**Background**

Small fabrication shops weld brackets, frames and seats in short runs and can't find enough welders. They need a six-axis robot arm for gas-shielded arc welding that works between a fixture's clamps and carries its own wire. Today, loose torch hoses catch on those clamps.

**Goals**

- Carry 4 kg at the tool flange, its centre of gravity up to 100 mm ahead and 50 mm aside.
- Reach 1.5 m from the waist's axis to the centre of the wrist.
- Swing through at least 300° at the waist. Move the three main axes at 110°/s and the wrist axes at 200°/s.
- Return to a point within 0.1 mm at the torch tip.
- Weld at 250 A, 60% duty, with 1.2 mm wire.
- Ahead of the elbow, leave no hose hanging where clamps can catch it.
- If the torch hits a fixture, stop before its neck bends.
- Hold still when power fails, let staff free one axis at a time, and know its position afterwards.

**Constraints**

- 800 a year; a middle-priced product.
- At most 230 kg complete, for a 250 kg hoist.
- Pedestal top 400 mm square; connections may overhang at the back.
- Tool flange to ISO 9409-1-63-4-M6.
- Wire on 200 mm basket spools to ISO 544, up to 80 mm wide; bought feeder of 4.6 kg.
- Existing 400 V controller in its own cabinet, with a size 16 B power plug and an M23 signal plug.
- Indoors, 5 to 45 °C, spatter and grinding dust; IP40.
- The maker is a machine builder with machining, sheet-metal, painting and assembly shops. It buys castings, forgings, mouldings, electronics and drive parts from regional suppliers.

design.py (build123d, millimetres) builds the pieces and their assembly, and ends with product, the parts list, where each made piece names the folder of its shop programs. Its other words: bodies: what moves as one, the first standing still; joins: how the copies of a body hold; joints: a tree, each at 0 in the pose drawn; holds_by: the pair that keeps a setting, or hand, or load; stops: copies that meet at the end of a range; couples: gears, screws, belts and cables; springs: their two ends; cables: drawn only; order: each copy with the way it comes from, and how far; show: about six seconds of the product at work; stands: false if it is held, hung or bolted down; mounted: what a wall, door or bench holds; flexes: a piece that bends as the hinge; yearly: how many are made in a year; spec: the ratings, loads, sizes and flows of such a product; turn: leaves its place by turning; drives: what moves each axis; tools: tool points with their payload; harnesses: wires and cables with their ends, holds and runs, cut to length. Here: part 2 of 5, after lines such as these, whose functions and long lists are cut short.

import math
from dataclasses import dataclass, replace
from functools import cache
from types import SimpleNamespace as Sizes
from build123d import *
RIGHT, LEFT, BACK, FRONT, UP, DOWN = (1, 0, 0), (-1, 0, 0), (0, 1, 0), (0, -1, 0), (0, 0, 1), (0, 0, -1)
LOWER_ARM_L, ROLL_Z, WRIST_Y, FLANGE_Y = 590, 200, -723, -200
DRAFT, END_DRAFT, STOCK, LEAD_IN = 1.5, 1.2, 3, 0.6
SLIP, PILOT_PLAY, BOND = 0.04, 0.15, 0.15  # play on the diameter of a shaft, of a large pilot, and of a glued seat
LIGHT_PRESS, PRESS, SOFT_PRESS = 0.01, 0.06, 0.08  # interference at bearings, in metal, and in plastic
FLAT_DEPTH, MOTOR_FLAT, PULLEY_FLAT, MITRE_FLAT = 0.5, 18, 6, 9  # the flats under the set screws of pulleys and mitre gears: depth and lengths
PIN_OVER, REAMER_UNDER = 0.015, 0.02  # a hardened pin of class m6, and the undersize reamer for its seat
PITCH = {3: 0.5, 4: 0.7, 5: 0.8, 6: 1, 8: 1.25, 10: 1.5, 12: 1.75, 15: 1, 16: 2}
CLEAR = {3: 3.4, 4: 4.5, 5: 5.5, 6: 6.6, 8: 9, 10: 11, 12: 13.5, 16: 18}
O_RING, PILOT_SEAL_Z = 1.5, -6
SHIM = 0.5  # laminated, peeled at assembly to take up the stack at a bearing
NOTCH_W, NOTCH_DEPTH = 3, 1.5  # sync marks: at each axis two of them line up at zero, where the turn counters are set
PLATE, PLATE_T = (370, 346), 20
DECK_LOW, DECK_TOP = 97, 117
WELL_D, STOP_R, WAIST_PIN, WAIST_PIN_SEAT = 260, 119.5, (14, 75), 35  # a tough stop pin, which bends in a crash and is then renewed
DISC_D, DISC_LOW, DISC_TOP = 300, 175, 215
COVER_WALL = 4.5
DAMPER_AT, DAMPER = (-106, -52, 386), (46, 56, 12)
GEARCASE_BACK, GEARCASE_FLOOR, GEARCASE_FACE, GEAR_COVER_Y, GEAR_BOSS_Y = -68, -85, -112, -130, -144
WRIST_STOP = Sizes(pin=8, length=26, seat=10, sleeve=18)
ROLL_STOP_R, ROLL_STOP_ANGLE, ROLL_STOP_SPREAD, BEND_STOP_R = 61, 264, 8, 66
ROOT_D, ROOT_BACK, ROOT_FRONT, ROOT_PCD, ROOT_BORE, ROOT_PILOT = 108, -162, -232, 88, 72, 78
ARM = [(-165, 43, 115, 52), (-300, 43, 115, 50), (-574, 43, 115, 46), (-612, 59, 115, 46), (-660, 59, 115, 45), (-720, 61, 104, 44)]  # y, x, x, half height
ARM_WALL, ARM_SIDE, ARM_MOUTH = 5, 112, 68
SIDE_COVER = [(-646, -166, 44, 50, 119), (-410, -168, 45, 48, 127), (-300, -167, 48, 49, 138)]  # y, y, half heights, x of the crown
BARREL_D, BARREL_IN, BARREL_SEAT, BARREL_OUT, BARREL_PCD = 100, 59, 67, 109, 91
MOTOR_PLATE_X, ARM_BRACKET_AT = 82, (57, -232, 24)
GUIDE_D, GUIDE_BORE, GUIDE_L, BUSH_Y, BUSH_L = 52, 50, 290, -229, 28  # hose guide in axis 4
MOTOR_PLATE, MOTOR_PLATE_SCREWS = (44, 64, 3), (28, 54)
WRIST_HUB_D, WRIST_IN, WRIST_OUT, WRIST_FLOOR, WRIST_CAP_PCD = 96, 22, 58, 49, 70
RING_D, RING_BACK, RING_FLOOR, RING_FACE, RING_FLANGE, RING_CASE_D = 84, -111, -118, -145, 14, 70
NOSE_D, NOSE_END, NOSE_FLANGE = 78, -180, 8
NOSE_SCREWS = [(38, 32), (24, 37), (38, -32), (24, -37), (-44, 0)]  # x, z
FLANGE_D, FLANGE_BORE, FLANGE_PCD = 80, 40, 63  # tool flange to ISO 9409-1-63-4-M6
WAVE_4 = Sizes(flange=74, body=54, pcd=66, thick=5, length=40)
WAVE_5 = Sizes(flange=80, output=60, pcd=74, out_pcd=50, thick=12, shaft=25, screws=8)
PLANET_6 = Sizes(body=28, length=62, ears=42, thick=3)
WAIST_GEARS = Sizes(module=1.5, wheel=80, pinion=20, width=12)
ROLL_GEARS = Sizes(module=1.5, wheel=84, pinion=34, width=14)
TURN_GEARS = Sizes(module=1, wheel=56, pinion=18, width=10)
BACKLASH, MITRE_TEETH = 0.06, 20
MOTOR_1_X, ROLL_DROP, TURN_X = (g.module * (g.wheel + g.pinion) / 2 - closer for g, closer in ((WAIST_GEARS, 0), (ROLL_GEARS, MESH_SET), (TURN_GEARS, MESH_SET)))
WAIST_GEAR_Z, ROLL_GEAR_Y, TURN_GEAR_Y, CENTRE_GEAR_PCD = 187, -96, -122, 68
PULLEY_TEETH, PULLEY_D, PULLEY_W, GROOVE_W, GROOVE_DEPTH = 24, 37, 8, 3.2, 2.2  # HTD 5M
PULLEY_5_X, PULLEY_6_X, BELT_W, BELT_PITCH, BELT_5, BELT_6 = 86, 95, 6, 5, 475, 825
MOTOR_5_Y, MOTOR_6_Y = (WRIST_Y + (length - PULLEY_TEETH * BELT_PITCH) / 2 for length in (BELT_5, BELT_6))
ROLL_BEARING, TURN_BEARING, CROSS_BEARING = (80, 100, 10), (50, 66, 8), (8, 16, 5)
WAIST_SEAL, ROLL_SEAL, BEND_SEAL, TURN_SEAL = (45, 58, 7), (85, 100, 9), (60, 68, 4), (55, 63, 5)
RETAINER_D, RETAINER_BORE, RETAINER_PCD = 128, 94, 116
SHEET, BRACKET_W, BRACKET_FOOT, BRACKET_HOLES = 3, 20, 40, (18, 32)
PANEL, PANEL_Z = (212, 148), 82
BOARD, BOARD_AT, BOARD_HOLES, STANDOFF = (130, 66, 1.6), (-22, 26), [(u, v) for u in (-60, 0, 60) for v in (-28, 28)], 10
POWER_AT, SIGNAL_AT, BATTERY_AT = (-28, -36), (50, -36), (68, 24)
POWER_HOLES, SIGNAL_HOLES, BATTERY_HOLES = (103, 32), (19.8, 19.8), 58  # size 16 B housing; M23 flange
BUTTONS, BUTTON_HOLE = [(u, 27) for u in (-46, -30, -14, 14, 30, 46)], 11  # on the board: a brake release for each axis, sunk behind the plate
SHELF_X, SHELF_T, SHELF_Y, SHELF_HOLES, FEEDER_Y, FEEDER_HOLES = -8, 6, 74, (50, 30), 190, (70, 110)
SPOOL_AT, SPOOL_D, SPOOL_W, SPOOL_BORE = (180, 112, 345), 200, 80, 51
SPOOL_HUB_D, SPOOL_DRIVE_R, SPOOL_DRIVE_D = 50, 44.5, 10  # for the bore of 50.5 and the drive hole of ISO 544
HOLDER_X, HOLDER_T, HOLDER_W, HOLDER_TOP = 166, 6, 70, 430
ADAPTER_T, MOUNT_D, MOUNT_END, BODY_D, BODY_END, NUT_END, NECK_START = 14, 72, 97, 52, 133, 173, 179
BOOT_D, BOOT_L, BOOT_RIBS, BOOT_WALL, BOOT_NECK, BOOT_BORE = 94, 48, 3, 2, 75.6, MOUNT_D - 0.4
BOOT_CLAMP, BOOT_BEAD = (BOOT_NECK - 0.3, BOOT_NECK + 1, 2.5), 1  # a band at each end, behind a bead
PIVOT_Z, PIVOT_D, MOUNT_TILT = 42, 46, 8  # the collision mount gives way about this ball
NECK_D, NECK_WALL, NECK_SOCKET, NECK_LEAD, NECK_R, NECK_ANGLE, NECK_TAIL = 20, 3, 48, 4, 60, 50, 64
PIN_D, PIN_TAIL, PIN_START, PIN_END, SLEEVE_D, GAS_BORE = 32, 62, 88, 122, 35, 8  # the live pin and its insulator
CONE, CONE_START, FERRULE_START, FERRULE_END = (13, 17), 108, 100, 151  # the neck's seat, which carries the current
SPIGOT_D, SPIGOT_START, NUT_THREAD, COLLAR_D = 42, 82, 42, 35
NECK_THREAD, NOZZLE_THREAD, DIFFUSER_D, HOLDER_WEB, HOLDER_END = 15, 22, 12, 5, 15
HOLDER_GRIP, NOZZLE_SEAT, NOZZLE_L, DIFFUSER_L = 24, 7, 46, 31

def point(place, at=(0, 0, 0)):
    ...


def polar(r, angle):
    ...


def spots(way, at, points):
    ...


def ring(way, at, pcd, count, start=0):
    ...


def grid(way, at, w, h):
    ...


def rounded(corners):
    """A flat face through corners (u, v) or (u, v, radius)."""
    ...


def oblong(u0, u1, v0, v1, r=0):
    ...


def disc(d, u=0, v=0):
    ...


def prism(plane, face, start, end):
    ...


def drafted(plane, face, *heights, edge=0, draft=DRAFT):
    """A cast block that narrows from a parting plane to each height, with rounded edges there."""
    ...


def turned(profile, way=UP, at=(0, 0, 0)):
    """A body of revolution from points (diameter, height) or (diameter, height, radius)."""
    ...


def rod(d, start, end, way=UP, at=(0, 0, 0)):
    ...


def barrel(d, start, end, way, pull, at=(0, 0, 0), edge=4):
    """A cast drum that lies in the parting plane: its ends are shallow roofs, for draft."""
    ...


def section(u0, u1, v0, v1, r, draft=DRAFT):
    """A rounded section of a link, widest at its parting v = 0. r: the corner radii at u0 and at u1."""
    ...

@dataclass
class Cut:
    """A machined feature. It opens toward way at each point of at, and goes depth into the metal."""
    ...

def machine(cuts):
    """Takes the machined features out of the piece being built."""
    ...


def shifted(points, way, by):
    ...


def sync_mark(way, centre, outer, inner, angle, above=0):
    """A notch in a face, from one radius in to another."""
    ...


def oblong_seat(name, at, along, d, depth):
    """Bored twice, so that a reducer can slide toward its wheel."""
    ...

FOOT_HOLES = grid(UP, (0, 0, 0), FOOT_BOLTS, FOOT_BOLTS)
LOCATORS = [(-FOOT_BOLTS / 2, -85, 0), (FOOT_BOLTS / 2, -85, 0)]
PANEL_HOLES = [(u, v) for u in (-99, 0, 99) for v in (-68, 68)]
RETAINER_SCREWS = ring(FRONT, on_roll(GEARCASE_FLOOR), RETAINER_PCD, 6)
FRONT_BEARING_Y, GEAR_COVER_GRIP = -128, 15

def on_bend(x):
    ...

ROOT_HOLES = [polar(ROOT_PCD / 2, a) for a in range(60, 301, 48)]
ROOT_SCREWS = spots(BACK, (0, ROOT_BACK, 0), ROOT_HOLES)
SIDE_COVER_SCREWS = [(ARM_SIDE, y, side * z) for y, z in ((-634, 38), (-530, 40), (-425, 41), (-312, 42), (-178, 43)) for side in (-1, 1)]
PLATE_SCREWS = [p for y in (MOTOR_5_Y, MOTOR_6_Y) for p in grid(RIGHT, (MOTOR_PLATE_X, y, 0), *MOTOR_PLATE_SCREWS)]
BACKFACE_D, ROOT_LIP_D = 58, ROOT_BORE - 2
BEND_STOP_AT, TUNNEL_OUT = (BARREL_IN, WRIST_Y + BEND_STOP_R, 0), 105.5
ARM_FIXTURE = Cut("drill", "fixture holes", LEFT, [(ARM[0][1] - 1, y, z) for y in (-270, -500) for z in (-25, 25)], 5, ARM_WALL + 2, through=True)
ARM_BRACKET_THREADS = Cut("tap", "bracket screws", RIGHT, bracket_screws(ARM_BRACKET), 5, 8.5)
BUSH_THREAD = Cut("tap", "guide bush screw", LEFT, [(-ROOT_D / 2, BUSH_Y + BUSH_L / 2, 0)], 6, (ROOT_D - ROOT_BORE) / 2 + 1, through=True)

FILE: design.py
UPPER_ARM_CUTS = [
    Cut("pocket", "side cover seat", RIGHT, [(ARM_SIDE, -398, 0)], (500, 130, 11), above=STOCK + 1),
    *[Cut("pocket", "motor plate seat", RIGHT, [(MOTOR_PLATE_X, y, 0)], (62, ARM_MOUTH - 2, 7), above=STOCK) for y in (MOTOR_5_Y, MOTOR_6_Y)],
    Cut("pocket", "bracket seat", RIGHT, [(*ARM_BRACKET_AT[:2], 0)], (34, 62, 7), above=STOCK),
    Cut("bore", "cap seat", RIGHT, [on_bend(BARREL_OUT)], BARREL_D + 3, above=9, cored=60),
    Cut("bore", "pulley room", RIGHT, [on_bend(BARREL_OUT)], WAVE_5.flange + 2, BARREL_OUT - BARREL_SEAT - 10, cored=60),
    Cut("seat", "bend reducer", RIGHT, [on_bend(BARREL_SEAT + 10)], WAVE_5.flange, 10, cored=60),
    Cut("seat", "bend seal", RIGHT, [on_bend(BARREL_SEAT)], BEND_SEAL[1], 13, cored=60),
    Cut("tap", "cap screws", RIGHT, ring(RIGHT, on_bend(BARREL_OUT), BARREL_PCD, 4, 45), 3, 9),
    Cut("tap", "side cover screws", RIGHT, SIDE_COVER_SCREWS, 4, 9),
    Cut("tap", "motor plate screws", RIGHT, PLATE_SCREWS, 4, 9),
    Cut("bore", "inner face of the barrel", LEFT, [on_bend(BARREL_IN)], BARREL_D + 6, above=5, cored=60),
    Cut("tap", "bend reducer screws", LEFT, ring(LEFT, on_bend(BARREL_IN), WAVE_5.pcd, WAVE_5.screws), 3, BARREL_SEAT - BARREL_IN + 2),
    Cut("bore", "buffer seat", LEFT, [BEND_STOP_AT], WRIST_STOP.sleeve + 2, above=2),
    Cut("ream", "buffer pin", LEFT, [BEND_STOP_AT], WRIST_STOP.pin - REAMER_UNDER, WRIST_STOP.seat + 2, through=True),
    sync_mark(LEFT, on_bend(BARREL_IN), 54, 46, -90),
    Cut("face", "root", BACK, [(0, ROOT_BACK, 0)], (120, 120, 0), above=6),
    Cut("seat", "hollow shaft pilot", BACK, [(0, ROOT_BACK, 0)], ROOT_PILOT, 4, cored=64),
    Cut("seat", "hose bore", BACK, [(0, ROOT_BACK - 4, 0)], ROOT_BORE, ROOT_BACK - BUSH_Y - 4, cored=64),
    Cut("bore", "lip", BACK, [(0, BUSH_Y, 0)], ROOT_LIP_D, 6, cored=64),
    Cut("drill", "root screws", BACK, ROOT_SCREWS, CLEAR[6], ROOT_BACK - ROOT_FRONT + 2, through=True),
    Cut("backface", "screw seats", BACK, spots(BACK, (0, ROOT_FRONT, 0), [(12, 0), *((u / 2, v / 2) for u, v in ROOT_HOLES)]), BACKFACE_D, 6),
]


@cache
def upper_arm_skin():
    with BuildPart() as skin:
        loft([Plane.XZ.offset(-y) * section(x0, x1, -h, h, (14, 4)) for y, x0, x1, h in ARM], ruled=True)
        add(drafted(Plane.XY, oblong(0, 130, WRIST_Y - 20, ARM[0][0] - 0.5), 60, -60, draft=1), mode=Mode.INTERSECT)  # draft on the rear end
        add(drafted(Plane.XY, oblong(-10, 75, ROOT_FRONT + 2.5, ROOT_BACK - 5, 8), 49, -49, edge=5))  # web
        add(barrel(ROOT_D, -ROOT_BACK - STOCK, -ROOT_FRONT + 1.5, FRONT, UP, edge=3))
        add(drafted(Plane.XY, oblong(58, 117, -668, -650, 6), 47, -47, edge=4))  # collar
        add(barrel(BARREL_D, BARREL_IN - 2, BARREL_OUT + 2, RIGHT, UP, on_bend(0), edge=3))
        add(barrel(BARREL_D + 3, BARREL_IN - 2.5, BARREL_SEAT + 4, RIGHT, UP, on_bend(0), edge=2))  # band round the reducer's seat
    return skin.part


@cache
def upper_arm_room():
    rows = [(ARM[0][0] - 9, *ARM[0][1:]), *ARM[1:4], (-644, *ARM[4][1:])]
    with BuildPart() as room:
        loft([Plane.XZ.offset(-y) * section(x0 + ARM_WALL, ARM_SIDE - 8, ARM_WALL - h, h - ARM_WALL, (9, 5)) for y, x0, _, h in rows], ruled=True)
        add([rod(11, -16, 0, RIGHT, at) for at in SIDE_COVER_SCREWS], mode=Mode.SUBTRACT)
        add(prism(Plane.YZ, oblong(-628, -186, -ARM_MOUTH / 2, ARM_MOUTH / 2, 10), 96, 122))
        for y in (MOTOR_5_Y, MOTOR_6_Y):  # ledges of the motor plates
            add([prism(Plane.YZ, oblong(y - 22, y + 22, *z, 4), 68, MOTOR_PLATE_X + STOCK) for z in ((22, 55), (-55, -22))], mode=Mode.SUBTRACT)
        add(prism(Plane.YZ, oblong(-218, -176, -26, 26, 8), 10, 60))
        add(prism(Plane.YZ, oblong(-243, -221, -20, 26, 4), 40, ARM_BRACKET_AT[0] + STOCK), mode=Mode.SUBTRACT)
        add(rod(64, 150, 242, FRONT))
        add(prism(Plane.XZ, oblong(70, TUNNEL_OUT, -25, 25, 4), 620, 700))  # belt tunnel
        add(turned([(0, 50), (60, 50), (60, BARREL_SEAT + 2), (74, BARREL_SEAT + 2), (74, 118), (0, 118)], RIGHT, on_bend(0)))
    return room.part


def make_upper_arm():
    with BuildPart() as arm:
        add(upper_arm_skin())
        add(upper_arm_room(), mode=Mode.SUBTRACT)
        machine([*UPPER_ARM_CUTS, ARM_FIXTURE, ARM_BRACKET_THREADS, BUSH_THREAD])
    return arm.part


SIDE_COVER_GRIP = 4
SIDE_COVER_CUTS = [
    Cut("face", "rim", LEFT, [(ARM_SIDE, -406, 0)], (490, 110, 0), above=2),
    Cut("drill", "screws", LEFT, SIDE_COVER_SCREWS, CLEAR[4], SIDE_COVER_GRIP, through=True),
    Cut("bore", "screw notches", RIGHT, [(x + SIDE_COVER_GRIP, y, z + math.copysign(3, z)) for x, y, z in SIDE_COVER_SCREWS], 16, above=23),
]


@cache
def side_cover_skin():
    rim = Plane.YZ.offset(ARM_SIDE - 2)
    with BuildPart() as skin:
        for y0, y1, h0, h1, x in SIDE_COVER:
            add(drafted(rim, rounded([(y0, -h0, 10), (y1, -h1, 10), (y1, h1, 10), (y0, h0, 10)]), x - rim.origin.X, edge=5, draft=3))
        add(drafted(Plane.YZ.offset(SIDE_COVER[0][4] - 1), oblong(-615, -440, -31, 31, 8), 3, draft=30))  # name pad
    return skin.part


@cache
def side_cover_room():
    rim = Plane.YZ.offset(ARM_SIDE - 4)
    with BuildPart() as room:
        for k, (y0, y1, _, _, x) in enumerate(SIDE_COVER):
            add(drafted(rim, oblong(y0 + 8, y1 - 10 + 2 * k, -29 - k, 29 + k, 8), x - COVER_WALL - rim.origin.X, edge=3, draft=3))
    return room.part


def make_side_cover():
    with BuildPart() as cover:
        add(side_cover_skin())
        add(side_cover_room(), mode=Mode.SUBTRACT)
        machine(SIDE_COVER_CUTS)
    return cover.part


# ======== Wrist body and nose

NOSE_HOLES = spots(FRONT, (0, RING_FACE, 0), NOSE_SCREWS)
PLANET_AT = (TURN_X, RING_FLOOR, 0)
TURN_BEARING_Y, TURN_SHOULDER_D, TURN_SEAL_SEAT = -163, 60, 5.5
TURN_KEY_WAYS = ring(FRONT, (TURN_X, RING_FACE, 0), PLANET_6.ears, 2, 90)  # also the gears' grease inlet and vent
HUB_PLUG_WAY = (0, *polar(1, 50))
HUB_PLUG = Cut("tap", "grease plug of the mitre gears", HUB_PLUG_WAY, shifted([(37, 0, 0)], HUB_PLUG_WAY, WRIST_HUB_D / 2 - 2), 6, 16, through=True)
WRIST_CUTS = [
    Cut("bore", "reducer face", RIGHT, [(WRIST_OUT, 0, 0)], WRIST_HUB_D + 6, above=5),
    Cut("seat", "reducer pilot", RIGHT, [(WRIST_OUT, 0, 0)], WAVE_5.output, 2),
    Cut("bore", "mitre gear hub", RIGHT, [(WRIST_OUT - 2, 0, 0)], 24, 8),
    sync_mark(RIGHT, (WRIST_OUT, 0, 0), 51, 44, 90),
    Cut("drill", "reducer screws", RIGHT, ring(RIGHT, (WRIST_OUT - 2, 0, 0), WAVE_5.out_pcd, WAVE_5.screws, 22.5), CLEAR[4], 7, through=True),
    Cut("bore", "cap seat", LEFT, [(WRIST_IN, 0, 0)], 80, above=5),
    Cut("seat", "mitre chamber", LEFT, [(WRIST_IN, 0, 0)], 62, WRIST_FLOOR - WRIST_IN),
    Cut("tap", "cap screws", LEFT, ring(LEFT, (WRIST_IN, 0, 0), WRIST_CAP_PCD, 4, 45), 3, 9),
    Cut("face", "nose seat", FRONT, [(3, RING_FACE, 0)], (116, 100, 0), above=5),
    Cut("seat", "sleeve pilot", FRONT, [(0, RING_FACE, 0)], TURN_BEARING[1], 3),
    Cut("bore", "ring gear chamber", FRONT, [(0, RING_FACE + 3, 0)], 61, RING_FLOOR - RING_FACE - 3),
    Cut("bore", "pinion chamber", FRONT, [(TURN_X, RING_FACE, 0)], PLANET_6.body + 2, RING_FLOOR - RING_FACE),
    Cut("pocket", "ears of the reducer", FRONT, [(TURN_X, RING_FACE, 0)], (14, PLANET_6.ears + 9, 5.5), RING_FLOOR - RING_FACE),
    Cut("seat", "hose liner", FRONT, [(0, RING_FLOOR, 0)], FLANGE_BORE, 14, lead=0.3),
    oblong_seat("turn reducer", PLANET_AT, RIGHT, PLANET_6.body, PLANET_6.length + 1),
    Cut("drill", "input shaft", FRONT, shifted([PLANET_AT], BACK, PLANET_6.length + 1), 23, 28, through=True),
    Cut("tap", "turn reducer screws", FRONT, ring(FRONT, PLANET_AT, PLANET_6.ears, 2, 90), 3, 8),
    Cut("tap", "nose screws", FRONT, NOSE_HOLES, 4, 10),
]


def nose_outline():
    half = RING_D / 2
    return rounded([(-27, 1 - half, 38), (35, -half - 2, 14), (56, -21, 18), (56.6, 0, 60), (56, 21, 18), (35, half + 2, 14), (-27, half - 1, 38), (NOSE_SCREWS[-1][0] - 6, 0, 8)])


@cache
def wrist_body_skin():
    with BuildPart() as skin:
        add(turned([(0, WRIST_IN - 3), (WRIST_HUB_D - 7, WRIST_IN - 3, 6), (WRIST_HUB_D - 5, 42), (WRIST_HUB_D, 45), (WRIST_HUB_D, WRIST_OUT + 4, 4), (0, WRIST_OUT + 4)], RIGHT))
        add(drafted(Plane.XY, oblong(WRIST_IN - 2.8, WRIST_OUT + STOCK, -60, 60), 52, -52), mode=Mode.INTERSECT)
        loft([Plane.XZ.offset(-y) * section(x0, x1, -h, h, (8, 8)) for y, x0, x1, h in ((-2, 23, 46, 43), (-52, 19.5, 55, 33), (-116, 19.5, 55, 26))], ruled=True)
        r = RING_CASE_D / 2
        case = rounded([(-r, -r, r - 0.1), (35, -r, 14), (55.5, -20, 18), (56, 0, 60), (55.5, 20, 18), (35, r, 14), (-r, r, r - 0.1)])
        for outline, back in ((case, RING_BACK), (nose_outline(), RING_FACE + RING_FLANGE)):
            add(prism(Plane.XZ, outline, 100, 155) & drafted(Plane.XY, oblong(-70, 70, RING_FACE - 4, back + 1), 50, -50))
    return skin.part


def make_wrist_body():
    with BuildPart() as body:
        add(wrist_body_skin())
        machine([*WRIST_CUTS, HUB_PLUG])
    return body.part


NOSE_SEAT_D, EAR_SEAT_D = 9, 14  # the seat on the narrow ear runs out over its edge
EAR_SEAT = shifted(NOSE_HOLES[-1:], LEFT, (EAR_SEAT_D - NOSE_SEAT_D) / 2)
NOSE_CUTS = [
    Cut("face", "joint face", BACK, [(3, RING_FACE, 0)], (116, 100, 0), above=2),
    Cut("seat", "turn bearing", BACK, [(0, RING_FACE, 0)], TURN_BEARING[1], RING_FACE - TURN_BEARING_Y + TURN_BEARING[2], cored=50),
    Cut("bore", "bearing shoulder", BACK, [(0, TURN_BEARING_Y - TURN_BEARING[2], 0)], TURN_SHOULDER_D, 5, cored=50),
    Cut("drill", "screws", BACK, NOSE_HOLES, CLEAR[4], NOSE_FLANGE + 1, through=True),
    Cut("tap", "ways for the key", BACK, TURN_KEY_WAYS, 4, NOSE_FLANGE + 1, through=True),
    Cut("face", "front", FRONT, [(0, NOSE_END, 0)], (84, 84, 0), above=2),
    Cut("seat", "turn seal", FRONT, [(0, NOSE_END, 0)], TURN_SEAL[1], TURN_SEAL_SEAT, cored=50),
    *[Cut("bore", name, FRONT, shifted(at, FRONT, NOSE_FLANGE), d, above=RING_FACE - NOSE_FLANGE - NOSE_END) for name, at, d in (
        ("screw seats", NOSE_HOLES[:-1], NOSE_SEAT_D), ("plug seats", TURN_KEY_WAYS, NOSE_SEAT_D), ("screw seat on the ear", EAR_SEAT, EAR_SEAT_D))],
    sync_mark(FRONT, (0, NOSE_END, 0), 42, 36, 90),
]


@cache
def wrist_nose_skin():
    joint = Plane.XZ.offset(-RING_FACE - 2)
    with BuildPart() as skin:
        add(drafted(joint, nose_outline(), NOSE_FLANGE + 3))
        add(drafted(joint, disc(NOSE_D + 2), RING_FACE - NOSE_END + 4))
    return skin.part


def wrist_nose_room():
    return rod(50, -RING_FACE - 6, -NOSE_END + 6, FRONT)


def make_wrist_nose():
    with BuildPart() as nose:
        add(wrist_nose_skin())
        add(wrist_nose_room(), mode=Mode.SUBTRACT)
        machine(NOSE_CUTS)
    return nose.part


# ======== Turned pieces: each profile runs up the outside and down the bore, as (diameter, height)

def chamfered(profile, size=0.4):
    """Breaks every square outside corner of a profile."""
    points = []
    for (d0, z0), (d, z), (d1, z1) in zip([profile[-1], *profile], profile, [*profile[1:], profile[0]]):
        a, b = Vector((d0 - d) / 2, z0 - z).normalized(), Vector((d1 - d) / 2, z1 - z).normalized()
        outside = d > 0 and b.cross(a).Z > 0.999
        points += [(d + 2 * size * v.X, z + size * v.Y) for v in (a, b)] if outside else [(d, z)]
    return points


def stepped(outside, bore=(), start=0, chamfer=0.4):
    """A profile from steps (diameter, height at which it ends)."""
    def chain(steps):
        return [(d, z) for (d, top), low in zip(steps, [start, *(z for _, z in steps)]) for z in (low, top)]
    return chamfered(chain(outside) + chain(bore or [(0, outside[-1][1])])[::-1], chamfer)


def grooved(profile, d, z):
    """Adds a groove to the outside of a profile. Its O-ring is squeezed by a fifth in a bore of d."""
    k = next(k for k, (_, height) in enumerate(profile) if height > z)
    outside, floor, low, high = profile[k][0], d - 1.6 * O_RING, z - 0.75 * O_RING, z + 0.75 * O_RING
    return [*profile[:k], (outside, low), (floor, low), (floor, high), (outside, high), *profile[k:]]


def recessed(profile, d, low, high):
    """Adds a square groove to the bore of a profile."""
    k = max(k for k, (_, height) in enumerate(profile, 1) if height > high)
    bore = profile[k][0]
    return [*profile[:k], (bore, high), (d, high), (d, low), (bore, low), *profile[k:]]


def lathe_section(profile):
    with BuildSketch(Plane.XZ) as half:
        Polygon(*[(d / 2, z) for d, z in profile], align=None)
    return half.sketch


def make_turned(profile, cuts=()):
    with BuildPart() as piece:
        revolve(lathe_section(profile), Axis.Z)
        machine(cuts)
    return piece.part


def flank(module, teeth, backlash):
    """Three points (radius, half angle of the tooth) of an involute of 20 degrees."""
    pitch, pressure = module * teeth / 2, math.radians(20)
    base = pitch * math.cos(pressure)
    first, tip = max(base, pitch - 1.25 * module), pitch + module
    at_base = (math.pi * module / 2 - backlash) / (2 * pitch) + math.tan(pressure) - pressure
    return [(r, math.degrees(at_base - math.tan(math.acos(base / r)) + math.acos(base / r))) for r in (first, (first + tip) / 2, tip)]


def tooth_gaps(module, teeth):
    root, step, points = module * (teeth / 2 - 1.25), 360 / teeth, flank(module, teeth, BACKLASH)
    one, other = [polar(r, a) for r, a in points], [polar(r, step - a) for r, a in points]
    (first, low), (tip, high) = points[0], points[-1]
    floor = [polar(root, low), polar(root, step - low)] if first > root else []
    gap = Face(Wire([Edge.make_three_point_arc(*one), Edge.make_three_point_arc(*other), *Wire.make_polygon([one[0], *floor, other[0]], close=False).edges(),
                     *Wire.make_polygon([one[-1], polar(tip + 1, high), polar(tip + 1, step - high), other[-1]], close=False).edges()]))
    return [Rot(0, 0, k * step) * gap for k in range(teeth)]


def make_gear(gear):
    with BuildPart() as piece:
        revolve(lathe_section(gear.profile), Axis.Z)
        extrude([Pos(0, 0, gear.start) * gap for gap in tooth_gaps(gear.module, gear.teeth)], gear.width, dir=UP, mode=Mode.SUBTRACT)
        if gear.key:
            Box(gear.key[1], gear.key[0], 200, align=(Align.MIN, Align.CENTER, Align.CENTER), mode=Mode.SUBTRACT)
        machine(gear.cuts)
    return piece.part


def spur(pair, teeth, bore, hub=(), under=(), key=None, cuts=()):
    start = under[-1][1] if under else 0
    steps = [*under, (pair.module * (teeth + 2), start + pair.width), *hub]
    return Sizes(module=pair.module, teeth=teeth, start=start, width=pair.width, bore=bore, length=steps[-1][1], steps=steps, key=key, cuts=list(cuts),
                 profile=stepped(steps, [(bore, steps[-1][1])]))


def set_screw_hole(size, hub, bore, z):
    return Cut("tap", "set screw", BACK, [(0, hub / 2, z)], size, (hub - bore) / 2 + 1, through=True)


def shaft_flat(d, end, length):
    """It runs out over the end of the shaft."""
    return Cut("pocket", "flat for the set screw", BACK, [(0, d / 2 - FLAT_DEPTH, end)], (16, 2 * length, 3.5), above=FLAT_DEPTH)


# Gears, shafts and pulleys, with keyways to DIN 6885
PINION_HUB, PINION_SCREW_Z, RING_GEAR_BORE, RING_GEAR_SCREW_Z, CENTRE_GEAR_GRIP = 26, 18, 46, 16, 6.5
CENTRE_GEAR_HOLES = ring(UP, (0, 0, WAIST_GEARS.width), CENTRE_GEAR_PCD, 6)
CENTRE_GEAR = spur(WAIST_GEARS, WAIST_GEARS.wheel, 54, cuts=[
    Cut("drill", "screws", UP, CENTRE_GEAR_HOLES, CLEAR[5], WAIST_GEARS.width, through=True),
    Cut("spot", "screw heads", UP, CENTRE_GEAR_HOLES, 9.5, WAIST_GEARS.width - CENTRE_GEAR_GRIP)])
WAIST_PINION = spur(WAIST_GEARS, WAIST_GEARS.pinion, 14, [(PINION_HUB, 24)], key=(5, 9.3), cuts=[set_screw_hole(4, PINION_HUB, 14, PINION_SCREW_Z)])
ROLL_PINION = spur(ROLL_GEARS, ROLL_GEARS.pinion, 14, [(PINION_HUB, 24)], key=(5, 9.3), cuts=[set_screw_hole(4, PINION_HUB, 14, PINION_SCREW_Z)])
ROLL_WHEEL = spur(ROLL_GEARS, ROLL_GEARS.wheel, ROLL_BEARING[0], [(92, 32 - SHIM), (86, 33 - SHIM)], [(86, 1), (92, GEARCASE_FLOOR - ROLL_GEAR_Y)], key=(6, 41.7))
TURN_PINION = spur(TURN_GEARS, TURN_GEARS.pinion, 8, [(15, 18)], key=(2, 5), cuts=[set_screw_hole(3, 15, 8, 14)])
RING_GEAR = spur(TURN_GEARS, TURN_GEARS.wheel, RING_GEAR_BORE, [(53, TURN_GEAR_Y - TURN_BEARING_Y)], cuts=[set_screw_hole(3, 53, RING_GEAR_BORE, RING_GEAR_SCREW_Z)])

SHAFT_Y, SHAFT_THREAD, SHAFT_FLANGE_D, NUT_T, NUT_SCREW_Z, KEY, KEY_Z = -56, 16, 102, 17, 4.5, (6, 4, 25), 43
SHAFT_FACE = SHAFT_Y - ROOT_BACK
BARB_D, BARB_START, BARB_END, BARB_ROOM = ROOT_BORE + 0.8, 7, 10, 0.2  # the mouth ring snaps into a groove in the shaft's bore
PLAIN_SHAFT = stepped([(ROLL_BEARING[0], SHAFT_THREAD), (77, SHAFT_THREAD + 4), (ROLL_BEARING[0], SHAFT_Y - FRONT_BEARING_Y), (ROLL_SEAL[0], SHAFT_FACE - 16.5),
                       (SHAFT_FLANGE_D, SHAFT_FACE), (ROOT_PILOT - SLIP, SHAFT_FACE + 3)], [(ROOT_BORE, SHAFT_FACE + 3)], chamfer=0.5)
HOLLOW_SHAFT = recessed(PLAIN_SHAFT, BARB_D + BARB_ROOM, BARB_START - BARB_ROOM, BARB_END + BARB_ROOM)
HOLLOW_SHAFT_CUTS = [
    Cut("tap", "upper arm screws", UP, spots(UP, (0, 0, SHAFT_FACE), ROOT_HOLES), 6, 12),
    Cut("pocket", "key seat", RIGHT, [(ROLL_BEARING[0] / 2, 0, KEY_Z)], (KEY[0], KEY[2], 2.9), 2.5, above=1),
    Cut("notch", "sync mark", RIGHT, [(SHAFT_FLANGE_D / 2, 0, SHAFT_FACE - 19)], (0, 10), NOTCH_DEPTH, 0.5)]
STRIKER_WAYS = [(*polar(1, ROLL_STOP_ANGLE - 180 + side * ROLL_STOP_SPREAD), 0) for side in (-1, 1)]  # two pins in the flange meet the roll's buffer
STRIKER_SEATS = [Cut("ream", "stop pin", way, shifted([(0, 0, SHAFT_FACE - 9)], way, SHAFT_FLANGE_D / 2), WRIST_STOP.pin - REAMER_UNDER, WRIST_STOP.seat) for way in STRIKER_WAYS]
MOUTH_RING = [(76, -4), (77, -3.5), (77, 0), (ROOT_BORE, 0), (ROOT_BORE, BARB_START), (BARB_D, BARB_START), (BARB_D, BARB_START + 0.5), (ROOT_BORE - 0.2, BARB_END),
              (70, BARB_END), (69, BARB_END - 2), (69, -1.5), (70, -3), (72, -4)]
LINER_BORE, LINER_SEAL_Z = 34, 8  # heights count from the floor of the ring gear's chamber
LINER_NOSE_D = FLANGE_BORE - 0.5  # the flange turns round it, and leaves the acetal room to grow when warm
HOSE_LINER = stepped([(FLANGE_BORE + SOFT_PRESS, 0), (44, 3), (LINER_NOSE_D, LINER_SEAL_Z - 1), (FLANGE_BORE - 1.7 * O_RING, LINER_SEAL_Z + 1), (LINER_NOSE_D, 12)],
                     [(LINER_BORE, 12)], start=RING_FLOOR - RING_BACK - 2, chamfer=0.3)
STOP_PIN = stepped([(WAIST_PIN[0] + PRESS / 2, WAIST_PIN[1])], chamfer=1)
LOCKNUT = stepped([(92, NUT_T - 1), (86, NUT_T)], [(ROLL_BEARING[0], NUT_T)])
LOCKNUT_CUTS = [Cut("drill", "spanner holes", DOWN, ring(DOWN, (0, 0, 0), 86, 4, 45), 3, 5), set_screw_hole(4, 92, ROLL_BEARING[0], NUT_SCREW_Z)]
CABLE_TUBE_BORE, CABLE_TUBE_L, TUBE_SEAL_Z = 39, DISC_TOP - DECK_TOP + 4, 9  # an O-ring in the carrier's bore keeps the waist's grease out of the base
CABLE_TUBE = grooved(stepped([(52, 3), (WAIST_SEAL[0] + SOFT_PRESS, CABLE_TUBE_L)], [(CABLE_TUBE_BORE, CABLE_TUBE_L)], chamfer=1), WAIST_SEAL[0], TUBE_SEAL_Z)
TUBE_GROMMET = (20, CABLE_TUBE_BORE + 0.6, 8)  # keeps spatter out of the base; the harness twists freely in it
GUIDE_BUSH = stepped([(ROOT_BORE - 2 * SLIP, BUSH_L)], [(GUIDE_BORE - 1, 2), (GUIDE_D + BOND, BUSH_L)], chamfer=0.6)
MITRE_FRONT, MITRE_BACK, MITRE_SCREW_Z, MITRE_BORE = 8, 18, 14.5, 6
CROSS_SHAFT = stepped([(MITRE_BORE, TURN_X + MITRE_BACK), (10, WRIST_OUT), (CROSS_BEARING[0], PULLEY_6_X + PULLEY_W)], start=TURN_X + MITRE_FRONT, chamfer=0.3)
CROSS_SHAFT_CUTS = [shaft_flat(MITRE_BORE, TURN_X + MITRE_FRONT, MITRE_FLAT), shaft_flat(CROSS_BEARING[0], PULLEY_6_X + PULLEY_W, PULLEY_FLAT)]
SLEEVE_L = RING_FACE - TURN_BEARING_Y + 3 - SHIM
BEARING_SLEEVE = stepped([(TURN_BEARING[1] - SLIP, SLEEVE_L)], [(TURN_SHOULDER_D, SLEEVE_L)])
FLANGE_L = TURN_GEAR_Y - FLANGE_Y
TOOL_HOLES, TOOL_DOWEL = [polar(FLANGE_PCD / 2, 45 + 90 * k) for k in range(4)], polar(FLANGE_PCD / 2, 90)
TOOL_FLANGE = stepped([(RING_GEAR_BORE + PRESS, RING_GEAR.length + 0.5), (TURN_BEARING[0], RING_GEAR.length + TURN_BEARING[2]),
                       (TURN_SEAL[0], TURN_GEAR_Y - NOSE_END + 1), (FLANGE_D, FLANGE_L)], [(FLANGE_BORE, FLANGE_L)], chamfer=0.5)
TOOL_FLANGE_CUTS = [Cut("tap", "tool screws", UP, spots(UP, (0, 0, FLANGE_L), TOOL_HOLES), 6, 13), Cut("ream", "dowel", UP, [(*TOOL_DOWEL, FLANGE_L)], 6, 8)]
FLANGE_MARK = Cut("drill", "sync mark", BACK, [(0, FLANGE_D / 2, TURN_GEAR_Y - NOSE_END + 4.5)], NOTCH_W, NOTCH_DEPTH)

CAP_GRIP = 2.5
BEND_CAP = [(WAVE_5.flange + 1.8, -2), (WAVE_5.flange + 1.8, 0), (BARREL_D - 1, 0), (BARREL_D - 1, 3), (BARREL_D - 4, 4.5), (62, 4.5), (52, 8), (0, 8), (0, 1), (74, 1), (74, -2)]
WRIST_CAP = [(62 - SLIP, -1), (62 - SLIP, 0), (78, 0), (78, 3.5), (74, 5.5), (0, 5.5), (0, -1)]


def cap_cuts(pcd):
    holes = ring(UP, (0, 0, CAP_GRIP), pcd, 4, 45)
    return [Cut("bore", "screw heads", UP, holes, 6, above=3.5), Cut("drill", "screws", UP, holes, CLEAR[3], CAP_GRIP, through=True)]


PULLEY_SCREW_Z = 4.5


def pulley_profile(bore):
    return stepped([(bore + 2.5, -0.5), (PULLEY_D + 5, 1), (PULLEY_D, PULLEY_W)], [(bore, PULLEY_W)], start=-1, chamfer=0.2)


def pulley_cuts(bore):
    return [set_screw_hole(3, PULLEY_D - 2 * GROOVE_DEPTH + 2, bore, PULLEY_SCREW_Z)]


def make_pulley(bore):
    with BuildPart() as pulley:
        revolve(lathe_section(pulley_profile(bore)), Axis.Z)
        with BuildSketch(Plane.XY.offset(1)), PolarLocations(PULLEY_D / 2 - GROOVE_DEPTH + 4, PULLEY_TEETH):
            SlotOverall(8, GROOVE_W)
        extrude(amount=PULLEY_W, mode=Mode.SUBTRACT)
        machine(pulley_cuts(bore))
    return pulley.part


def make_centre_gear():
    return make_gear(CENTRE_GEAR)


def make_waist_pinion():
    return make_gear(WAIST_PINION)


def make_roll_pinion():
    return make_gear(ROLL_PINION)


def make_roll_wheel():
    return make_gear(ROLL_WHEEL)


def make_turn_pinion():
    return make_gear(TURN_PINION)


def make_ring_gear():
    return make_gear(RING_GEAR)


def make_hollow_shaft():
    return make_turned(HOLLOW_SHAFT, HOLLOW_SHAFT_CUTS + STRIKER_SEATS)


def make_locknut():
    return make_turned(LOCKNUT, LOCKNUT_CUTS)


def make_tool_flange():
    return make_turned(TOOL_FLANGE, [*TOOL_FLANGE_CUTS, FLANGE_MARK])


def make_cable_tube():
    return make_turned(CABLE_TUBE)


def make_mouth_ring():
    return make_turned(MOUTH_RING)


def make_hose_liner():
    return make_turned(HOSE_LINER)


def make_stop_pin():
    return make_turned(STOP_PIN)


def make_guide_bush():
    return make_turned(GUIDE_BUSH)


def make_cross_shaft():
    return make_turned(CROSS_SHAFT, CROSS_SHAFT_CUTS)


def make_bearing_sleeve():
    return make_turned(BEARING_SLEEVE)


def make_bend_cap():
    return make_turned(BEND_CAP, cap_cuts(BARREL_PCD))


def make_wrist_cap():
    return make_turned(WRIST_CAP, cap_cuts(WRIST_CAP_PCD))


def make_guide_tube():
    with BuildPart() as tube:
        with BuildSketch():
            Circle(GUIDE_D / 2)
            Circle(GUIDE_BORE / 2, mode=Mode.SUBTRACT)
        extrude(amount=GUIDE_L)
    return tube.part


# ======== Torch

ADAPTER_GRIP, MOUNT_GRIP, MOUNT_PILOT, INSERT_D, INSERT_SEAT = 5, 6, 44, 7, 4
MOUNT_HOLES = ring(UP, (0, 0, ADAPTER_T), 58, 4, 20)
TORCH_ADAPTER = stepped([(FLANGE_BORE - 0.1, 0), (FLANGE_D, ADAPTER_T), (MOUNT_PILOT - 0.1, ADAPTER_T + 2)], [(LINER_BORE, ADAPTER_T + 2)], start=-2)

TORCH_ADAPTER_CUTS = [
    Cut("spot", "screw heads", UP, spots(UP, (0, 0, ADAPTER_T), TOOL_HOLES), 13, ADAPTER_T - ADAPTER_GRIP),
    Cut("drill", "flange screws", UP, spots(UP, (0, 0, ADAPTER_GRIP), TOOL_HOLES), CLEAR[6], ADAPTER_GRIP, through=True),
    Cut("ream", "inserts", UP, MOUNT_HOLES, INSERT_D, ADAPTER_T, through=True),
    Cut("ream", "dowel", UP, [(*TOOL_DOWEL, ADAPTER_T)], 6, ADAPTER_T, through=True),
    Cut("spot", "flanges of the inserts", DOWN, shifted(MOUNT_HOLES, DOWN, ADAPTER_T), 10, INSERT_SEAT)]
INSERT = stepped([(9.5, INSERT_SEAT), (INSERT_D + SOFT_PRESS, ADAPTER_T - 0.3)], [(5, ADAPTER_T - 0.3)], start=INSERT_SEAT - 1.2, chamfer=0.2)
HOSE_BUSH = (29.4, LINER_BORE + 0.4, ADAPTER_T)  # grips the hose's conduit, and keeps its twist and pull off the crimp
BODY_SCREW_Z, BODY_SCREW_TURNS, BODY_FLATS, FLATS_L, BODY_NOSE = 90, (155, 245), 48, 18, 15
TORCH_BODY = stepped([(SPIGOT_D - SLIP, MOUNT_END), (BODY_D, BODY_END), (39.5, BODY_END + 3), (NUT_THREAD, BODY_END + BODY_NOSE)],
                     [(30, PIN_START - 3), (SLEEVE_D, BODY_END + BODY_NOSE)], start=SPIGOT_START, chamfer=0.5)
TORCH_INSULATOR = stepped([(SLEEVE_D - BOND, FERRULE_END - 1)], [(22, PIN_START), (PIN_D, FERRULE_END - 1)], start=PIN_START - 3, chamfer=0.3)
NECK_FOOT, NECK_BORE, NECK_SEAL_Z = NECK_START - NECK_SOCKET, NECK_D - 2 * NECK_WALL, FERRULE_START + 3
NECK_DOWEL, NECK_DOWEL_AT = (4, 14), (0, 12.2, PIN_END)  # lets the neck in one way only
BARREL_FLOOR, NIPPLE_END = PIN_TAIL + 18, PIN_TAIL + 27  # the cable's strands are crimped in the pin's tail, round the nipple of the gas hose
POWER_PIN = [(17, PIN_TAIL), (18, PIN_TAIL + 0.5), (18, PIN_START), (PIN_D - BOND - 1, PIN_START), (PIN_D - BOND, PIN_START + 0.5), (PIN_D - BOND, PIN_END - 0.5),
             (PIN_D - BOND - 1, PIN_END), (CONE[1], PIN_END), (CONE[0], CONE_START), (CONE[0], FERRULE_START - 1), (GAS_BORE - PITCH[GAS_BORE], FERRULE_START - 1),
             (GAS_BORE - PITCH[GAS_BORE], NIPPLE_END + 3), (GAS_BORE, NIPPLE_END + 3), (GAS_BORE, BARREL_FLOOR), (14, BARREL_FLOOR), (14, PIN_TAIL + 0.5), (15, PIN_TAIL)]
POWER_PIN_CUTS = [Cut("ream", "dowel", UP, [NECK_DOWEL_AT], NECK_DOWEL[0], 8)]
HOSE_NIPPLE = stepped([(7, PIN_TAIL + 8), (6.4, BARREL_FLOOR - 2), (10, BARREL_FLOOR), (GAS_BORE, NIPPLE_END)], [(5, NIPPLE_END)], start=PIN_TAIL + 2, chamfer=0.2)
FERRULE_FACE, CONE_RISE = PIN_END + 1, (CONE[1] - CONE[0]) / (PIN_END - CONE_START)
CRIMP_D, CRIMP = NECK_D + 4, (NECK_FOOT + 3, FERRULE_END - 4)  # the ferrule's waist, which a round die closes on the neck
NECK_FERRULE = chamfered([(CONE[0] - 0.1, FERRULE_START), (CONE[0] - 0.1, NECK_SEAL_Z - 1), (CONE[0] - 1.6 * O_RING, NECK_SEAL_Z - 1), (CONE[0] - 1.6 * O_RING, NECK_SEAL_Z + 1),
                          (CONE[0] - 0.1, NECK_SEAL_Z + 1), (CONE[0] - 0.1, CONE_START - 0.1 / CONE_RISE), (CONE[1] + CONE_RISE, FERRULE_FACE), (PIN_D - 0.2, FERRULE_FACE),
                          (PIN_D - 0.2, CRIMP[0]), (CRIMP_D, CRIMP[0]), (CRIMP_D, CRIMP[1]), (PIN_D - 0.2, CRIMP[1]),
                          (PIN_D - 0.2, FERRULE_END), (NECK_D, FERRULE_END), (NECK_D, NECK_FOOT), (7, NECK_FOOT), (7, FERRULE_START)], 0.3)
NECK_FERRULE_CUTS = [Cut("ream", "dowel", DOWN, [(*NECK_DOWEL_AT[:2], FERRULE_FACE)], NECK_DOWEL[0] + 0.02, 5.5)]
NECK_TIP = Pos(0, -NECK_R, NECK_START + NECK_LEAD) * Rot(NECK_ANGLE, 0, 0) * Pos(0, NECK_R, NECK_TAIL)
NECK_CUTS = [Cut("tap", "diffuser", (0, *polar(1, 90 + NECK_ANGLE)), [point(NECK_TIP)], NECK_THREAD, 20)]
# The nut draws the neck's cone into the pin, by way of the collar and the insulating sleeve
SLEEVE_FLANGE, NUT_SHOULDER, COLLAR_BORE = FERRULE_END + 3, FERRULE_END + 6, 28
NECK_SLEEVE = stepped([(39.5, SLEEVE_FLANGE), (COLLAR_BORE - BOND, NECK_START)], [(NECK_D + 3, NECK_START)], start=FERRULE_END, chamfer=0.3)
NECK_COLLAR = stepped([(39.5, NUT_SHOULDER), (COLLAR_D, NECK_START)], [(COLLAR_BORE, NECK_START)], start=SLEEVE_FLANGE, chamfer=0.3)
TORCH_NUT = [(47, BODY_END + 0.5), (48, BODY_END + 1), (48, BODY_END + 20), (41, NUT_END - 1), (39, NUT_END), (COLLAR_D + 0.2, NUT_END), (COLLAR_D + 0.2, NUT_SHOULDER),
             (NUT_THREAD - 1.5, NUT_SHOULDER), (NUT_THREAD - 1.5, BODY_END + 19), (NUT_THREAD, BODY_END + 19), (NUT_THREAD, BODY_END + 0.5)]
TORCH_NUT_CUTS = [Cut("bore", "grip flutes", UP, ring(UP, (0, 0, NUT_END), 54, 8), 8, NUT_END - BODY_END - 8)]
# The diffuser's collar seats on the neck's end, metal on metal. The nozzle's holder is clamped on it between two ceramic bushes
BUSH_D, BUSH_FLANGE, DIFFUSER_START, DIFFUSER_THREAD = 16, (19, 2), -17, (HOLDER_END + 5.5, HOLDER_END)
CERAMIC_BUSH = stepped([(BUSH_FLANGE[0], 0), (BUSH_D - 0.1, 4.5)], [(DIFFUSER_D + 0.1, 4.5)], start=-BUSH_FLANGE[1], chamfer=0.2)
NOZZLE_HOLDER = stepped([(27, -19), (25, -16), (27, -10), (25, -8), (27, NOZZLE_SEAT), (20.5, NOZZLE_SEAT + 2), (NOZZLE_THREAD, HOLDER_END)],
                        [(NECK_D + 2, HOLDER_WEB), (BUSH_D, HOLDER_END)], start=-HOLDER_GRIP, chamfer=0.3)
GAS_DIFFUSER = stepped([(NECK_THREAD, -2.5), (13.5, 0), (BUSH_FLANGE[0], HOLDER_WEB - BUSH_FLANGE[1]), (DIFFUSER_D, DIFFUSER_THREAD[0]), (10.5, DIFFUSER_L)],
                       [(5, DIFFUSER_L - 8), (6, DIFFUSER_L)], start=DIFFUSER_START, chamfer=0.3)
GAS_DIFFUSER_CUTS = [Cut("drill", "gas holes, which take a pin key too", RIGHT, [(5.25, 0, DIFFUSER_L - 9)], 2, 10.5, through=True)]
TIP_BORE, TIP_MOUTH = 1.4, 3.6  # M6 x 28 for wire of 1.2, which a cone of 60 degrees leads into one smooth bore
CONTACT_TIP = [(5, -7), (6, -6.5), (6, -2), (4.6, -2), (4.6, 0), (8, 0), (8, 14), (4.5, 21),
               (TIP_BORE, 21), (TIP_BORE, (TIP_MOUTH - TIP_BORE) / 2 / math.tan(math.radians(30)) - 7), (TIP_MOUTH, -7)]
GAS_NOZZLE = [(24, 0), (25, 0.5), (25, 14), (19, NOZZLE_L), (15, NOZZLE_L), (20, 16), (20, 13), (NOZZLE_THREAD, 13), (NOZZLE_THREAD, 0.3), (NOZZLE_THREAD + 0.6, 0)]


def make_torch_adapter():
    return make_turned(TORCH_ADAPTER, TORCH_ADAPTER_CUTS)


def make_torch_body():
    with BuildPart() as body:
        revolve(lathe_section(TORCH_BODY), Axis.Z)
        with BuildSketch(Plane.XY.offset(BODY_END)), PolarLocations(BODY_FLATS / 2 + 5, 6):
            Rectangle(10, BODY_D / 2)
        extrude(amount=-FLATS_L, mode=Mode.SUBTRACT)
    return body.part


def make_torch_insulator():
    return make_turned(TORCH_INSULATOR)


def make_neck_ferrule():
    return make_turned(NECK_FERRULE, NECK_FERRULE_CUTS)


def make_neck_sleeve():
    return make_turned(NECK_SLEEVE)


def make_neck_collar():
    return make_turned(NECK_COLLAR)


def make_power_pin():
    return make_turned(POWER_PIN, POWER_PIN_CUTS)


def make_torch_nut():
    return make_turned(TORCH_NUT, TORCH_NUT_CUTS)


def make_gas_diffuser():
    return make_turned(GAS_DIFFUSER, GAS_DIFFUSER_CUTS)


def make_nozzle_holder():
    return make_turned(NOZZLE_HOLDER)


def make_contact_tip():
    return make_turned(CONTACT_TIP)


def make_gas_nozzle():
    return make_turned(GAS_NOZZLE)


def make_torch_neck():
    with BuildPart() as neck:
        with BuildLine(Plane.YZ) as path:
            lead = Line((0, NECK_FOOT), (0, NECK_START + NECK_LEAD))
            bend = JernArc(lead @ 1, lead % 1, NECK_R, NECK_ANGLE)
            Line(bend @ 1, bend @ 1 + (bend % 1) * NECK_TAIL)
        with BuildSketch(Plane.XY.offset(NECK_FOOT)):
            Circle(NECK_D / 2)
            Circle(NECK_BORE / 2, mode=Mode.SUBTRACT)
        sweep(path=path.line)
        machine(NECK_CUTS)
    return neck.part


def make_mount_base():
    """The fixed half of the bought collision mount."""
    with BuildPart() as base:
        with Locations((0, 0, PIVOT_Z)):
            Sphere(PIVOT_D / 2)
        revolve(lathe_section(stepped([(MOUNT_D, PIVOT_Z - 13), (39, PIVOT_Z)], start=ADAPTER_T)), Axis.Z)
        machine([Cut("bore", "hose", DOWN, [(0, 0, ADAPTER_T)], LINER_BORE, MOUNT_END), Cut("bore", "pilot", DOWN, [(0, 0, ADAPTER_T)], MOUNT_PILOT, 3),
                 Cut("drill", "screws", DOWN, MOUNT_HOLES, CLEAR[5], MOUNT_GRIP), Cut("spot", "screw heads", UP, shifted(MOUNT_HOLES, UP, MOUNT_GRIP), 9, above=10)])
    return base.part


def make_torch_mount():
    """Its head, which springs hold on a seat until a blow tips it and opens the switch. Springs, seat and switch are not drawn"""
    with BuildPart() as head:
        revolve(lathe_section(stepped([(MOUNT_D, 76), (MOUNT_D - 3, 78), (MOUNT_D, MOUNT_END)], [(38, SPIGOT_START - 1), (SPIGOT_D, MOUNT_END)], start=PIVOT_Z - 8)), Axis.Z)
        with Locations((0, 0, PIVOT_Z)):
            Sphere(PIVOT_D / 2 + SLIP, mode=Mode.SUBTRACT)
        add([rod(9, 0, MOUNT_END, UP, at) for at in MOUNT_HOLES], mode=Mode.SUBTRACT)
        add([Rot(0, 0, turn) * rod(6, 0, MOUNT_D, BACK, (0, 0, BODY_SCREW_Z)) for turn in BODY_SCREW_TURNS], mode=Mode.SUBTRACT)
    return head.part


def boot_section(wall=0):
    """Half of the boot's outside, or of the room in it."""
    lip, rib = 6, (BOOT_L - 12) / BOOT_RIBS
    neck, valley, crest = (BOOT_BORE if wall else BOOT_NECK) / 2, BOOT_D / 2 - 4 - 1.3 * wall, BOOT_D / 2 - wall
    ends = [lip + wall, *(lip + k * rib for k in range(1, BOOT_RIBS)), BOOT_L - lip - wall]
    bead = [(neck, 0)] if wall else [(neck + BOOT_BEAD, 0), (neck + BOOT_BEAD, BOOT_BEAD), (neck, BOOT_BEAD)]
    cuff = [(0, 0), *bead, (neck, BOOT_BEAD + BOOT_CLAMP[2] + wall / 2), (valley, ends[0])]
    with BuildSketch(Plane.XZ) as half:
        with BuildLine():
            for a, b in zip(ends, ends[1:]):
                ThreePointArc((valley, a), (crest, (a + b) / 2), (valley, b))
            Polyline(*((r, BOOT_L - z) for r, z in reversed(cuff)), *cuff)
        make_face()
    return half.sketch


def make_boot():
    with BuildPart() as boot:
        revolve(boot_section(), Axis.Z)
        revolve(boot_section(BOOT_WALL), Axis.Z, mode=Mode.SUBTRACT)
    return boot.part


DAMPER_GRIP, SPACER_D = 7, 10  # its screw clamps a steel spacer


def make_damper():
    with BuildPart() as damper:
        with BuildSketch():
            RectangleRounded(*DAMPER[:2], 8)
        extrude(amount=DAMPER[2], taper=15)
        fillet(damper.faces().sort_by(Axis.Z)[-1].edges(), 2.5)
        revolve(lathe_section([(0, 0), (SPACER_D - 0.5, 0), (SPACER_D - 0.2, DAMPER_GRIP), (14, DAMPER_GRIP), (16, DAMPER[2]), (0, DAMPER[2])]), Axis.Z, mode=Mode.SUBTRACT)
    return damper.part


# ======== Spool and its drag brake

# A spring in the hub presses the felt by way of a washer that is keyed to the axle, so no drag reaches the knob, which is tight on the axle's shoulder
HUB_FLANGE, HUB_BORE, HUB_L, BRAKE_ROOM, DRAG_T, AXLE_L, AXLE_FLAT = 11, 25, 101, (40, 26), 3, 130, 10.5
DRAG_SPRING = Sizes(wire=2, outer=32, active_coils=3, free_length=42, fitted_length=21)  # 42 N
HUB_X = SPOOL_AT[0] - HUB_FLANGE
FELT_X = HUB_X + HUB_L - BRAKE_ROOM[1]
SPRING_X = FELT_X + DRAG_T + SHEET
KNOB_X = SPRING_X + DRAG_SPRING.fitted_length
AXLE_SHOULDER = KNOB_X - HOLDER_X
SPOOL_AXLE = stepped([(36, HUB_X - HOLDER_X), (HUB_BORE - 0.2, AXLE_SHOULDER), (13, AXLE_SHOULDER + 5), (16, AXLE_L)], [(12, 22), (10.25, 29), (0, AXLE_L)], chamfer=0.5)
SPOOL_AXLE_CUTS = [Cut("pocket", "flat for the keyed washer", RIGHT, [(AXLE_FLAT, 0, AXLE_SHOULDER - 10)], (30, 32, 6.5), above=2)]
SPOOL_HUB = stepped([(103, HUB_FLANGE), (SPOOL_HUB_D, HUB_L)], [(HUB_BORE, HUB_L - BRAKE_ROOM[1]), (BRAKE_ROOM[0], HUB_L)], chamfer=0.8)
SPOOL_HUB_CUTS = [Cut("tap", "drive screw", DOWN, [(SPOOL_DRIVE_R, 0, 0)], 5, HUB_FLANGE, through=True)]
DRIVE_PIN = (5.3, 9, 10)  # a spacer under the head of the drive screw
SPOOL_COLLAR_D, SPOOL_COLLAR_W = 64, 10  # it slides up to any spool from 55 to 80 wide
SPOOL_COLLAR = stepped([(SPOOL_COLLAR_D, SPOOL_COLLAR_W)], [(SPOOL_HUB_D + 0.2, SPOOL_COLLAR_W)], chamfer=0.8)
SPOOL_COLLAR_CUTS = [set_screw_hole(5, SPOOL_COLLAR_D, SPOOL_HUB_D, SPOOL_COLLAR_W / 2)]
SPOOL_KNOB = stepped([(SPOOL_HUB_D - 2, 4), (32, 51)], [(16, 30), (14, 38), (0, 51)], chamfer=0.8)  # its flange keeps the hub on, and spool and collar pass over it


def make_spool_axle():
    return make_turned(SPOOL_AXLE, SPOOL_AXLE_CUTS)


def make_spool_collar():
    return make_turned(SPOOL_COLLAR, SPOOL_COLLAR_CUTS)


def make_drag_spring():
    return make_ring(DRAG_SPRING.outer - 2 * DRAG_SPRING.wire, DRAG_SPRING.outer, DRAG_SPRING.fitted_length)


def keyed_washer_blank():
    with BuildSketch() as blank:
        Circle(BRAKE_ROOM[0] / 2 - 1)
        add(disc(HUB_BORE + 0.2) & oblong(-HUB_BORE, AXLE_FLAT + 0.2, -HUB_BORE, HUB_BORE), mode=Mode.SUBTRACT)
    return blank.sketch


def make_keyed_washer():
    return make_plate(keyed_washer_blank(), SHEET)


def make_spool_hub():
    return make_turned(SPOOL_HUB, SPOOL_HUB_CUTS)


def make_spool_knob():
    return make_turned(SPOOL_KNOB)


def make_spool():
    with BuildPart() as spool:  # wire basket with its coil
        revolve(lathe_section([(SPOOL_BORE, 0), (58, 0), (58, 4), (SPOOL_D - 24, 4), (SPOOL_D - 24, SPOOL_W - 4), (58, SPOOL_W - 4), (58, SPOOL_W), (SPOOL_BORE, SPOOL_W)]), Axis.Z)
        with BuildSketch(Plane.XY, Plane.XY.offset(SPOOL_W - 4)):
            Circle(SPOOL_D / 2)
            Circle(SPOOL_D / 2 - 4, mode=Mode.SUBTRACT)
            with PolarLocations(63, 8):
                Rectangle(71, 4)
            with Locations((SPOOL_DRIVE_R, 0)):
                Circle(SPOOL_DRIVE_D / 2 + 3)
                Circle(SPOOL_DRIVE_D / 2, mode=Mode.SUBTRACT)
        extrude(amount=4)
        add(rod(110, 4, SPOOL_W - 4) - rod(58, 4, SPOOL_W - 4), mode=Mode.SUBTRACT)
    return spool.part


# ======== Plates and brackets

ANCHOR_HEAD = 36  # eight countersunk M16 anchors, under the foot and as far out as its bolts
ANCHORS = Cut("drill", "anchors", UP, ring(UP, (0, 0, PLATE_T), 284, 8, 22.5), CLEAR[16], PLATE_T, through=True)
FLOOR_PLATE_CUTS = [
    Cut("tap", "foot bolts", UP, shifted(FOOT_HOLES, UP, PLATE_T), 16, PLATE_T, through=True),
    Cut("ream", "locators", UP, shifted(LOCATORS, UP, PLATE_T), 10, PLATE_T, through=True)]


def floor_plate_blank():
    with BuildSketch() as blank:
        RectangleRounded(*PLATE, 35)
    return blank.sketch


def make_plate(blank, thickness, cuts=()):
    with BuildPart() as plate:
        extrude(blank, thickness)
        machine(cuts)
    return plate.part


def on_panel(at, holes, z):
    return grid(UP, (*at, z), *holes)


BOARD_POSTS = spots(UP, (*BOARD_AT, SHEET), BOARD_HOLES)
BATTERY_SCREWS = ring(UP, (*BATTERY_AT, SHEET), BATTERY_HOLES, 2, 90)
PANEL_CUTS = [
    Cut("drill", "power socket", UP, on_panel(POWER_AT, POWER_HOLES, SHEET), CLEAR[4], SHEET, through=True),
    Cut("tap", "signal socket and battery", UP, on_panel(SIGNAL_AT, SIGNAL_HOLES, SHEET) + BATTERY_SCREWS, 3, SHEET, through=True),
    Cut("drill", "standoffs", UP, BOARD_POSTS, 4.2, SHEET, through=True)]


def panel_blank():
    with BuildSketch() as blank:
        RectangleRounded(*PANEL, 6)
        with Locations(PANEL_HOLES):
            Circle(CLEAR[5] / 2, mode=Mode.SUBTRACT)
        with Locations(POWER_AT):
            RectangleRounded(82, 35, 3, mode=Mode.SUBTRACT)
        with Locations(SIGNAL_AT):
            Circle(10, mode=Mode.SUBTRACT)
        with Locations(BOARD_AT), Locations(BUTTONS):
            Circle(BUTTON_HOLE / 2, mode=Mode.SUBTRACT)
    return blank.sketch


def shelf_blank():
    with BuildSketch() as blank:
        add(oblong(-48, 48, SHELF_Y - 28, FEEDER_Y + 75, 10))
        for y, holes in ((SHELF_Y, SHELF_HOLES), (FEEDER_Y, FEEDER_HOLES)):
            with Locations((0, y)), GridLocations(*holes, 2, 2):
                Circle(CLEAR[6] / 2, mode=Mode.SUBTRACT)
    return blank.sketch


def board_blank():
    with BuildSketch() as blank:
        Rectangle(*BOARD[:2])
        with Locations(BOARD_HOLES):
            Circle(1.6, mode=Mode.SUBTRACT)
    return blank.sketch


def make_floor_plate():
    with BuildPart() as plate:
        extrude(floor_plate_blank(), PLATE_T)
        machine(FLOOR_PLATE_CUTS)
        with Locations(ANCHORS.at):
            CounterSinkHole(ANCHORS.size / 2, ANCHOR_HEAD / 2, counter_sink_angle=90)
    return plate.part


def retainer_blank():
    with BuildSketch() as blank:
        Circle(RETAINER_D / 2)
        with Locations((0, -ROLL_DROP)):
            Circle(WAVE_4.flange / 2 + 1, mode=Mode.SUBTRACT)
        fillet([v for v in blank.vertices() if v.Y < -1], 2)
        Circle(RETAINER_BORE / 2, mode=Mode.SUBTRACT)
        with PolarLocations(RETAINER_PCD / 2, len(RETAINER_SCREWS)):
            Circle(CLEAR[4] / 2, mode=Mode.SUBTRACT)
    return blank.sketch


def make_bearing_retainer():
    return make_plate(retainer_blank(), SHEET)


def make_connector_plate():
    return make_plate(panel_blank(), SHEET, PANEL_CUTS)


def make_feeder_shelf():
    return make_plate(shelf_blank(), SHELF_T)


def make_measurement_board():
    return make_plate(board_blank(), BOARD[2])


HEAD_PILOT, HEAD_SCREWS, COUNTERSINK_3 = 22, grid(UP, (0, 0, 0), 28, 28), 6.8


def motor_plate_blank():
    with BuildSketch() as blank:
        RectangleRounded(*MOTOR_PLATE[:2], 3)
        Circle(HEAD_PILOT / 2 + 0.1, mode=Mode.SUBTRACT)
        with GridLocations(*MOTOR_PLATE_SCREWS, 2, 2):
            SlotCenterToCenter(4, CLEAR[4], mode=Mode.SUBTRACT)  # tensions the belt
    return blank.sketch


def make_motor_plate():
    with BuildPart() as plate:
        extrude(motor_plate_blank(), SHEET)
        with Locations(shifted(HEAD_SCREWS, UP, SHEET)):
            CounterSinkHole(CLEAR[3] / 2, COUNTERSINK_3 / 2, counter_sink_angle=90)
    return plate.part


def angle_section(foot, height, t, r):
    return rounded([(0, 0, r + t), (foot, 0), (foot, t), (t, t, r), (t, height), (0, height)])


STRAP_DROP, STRAP_SLOT = 8, (10, 6, 2)
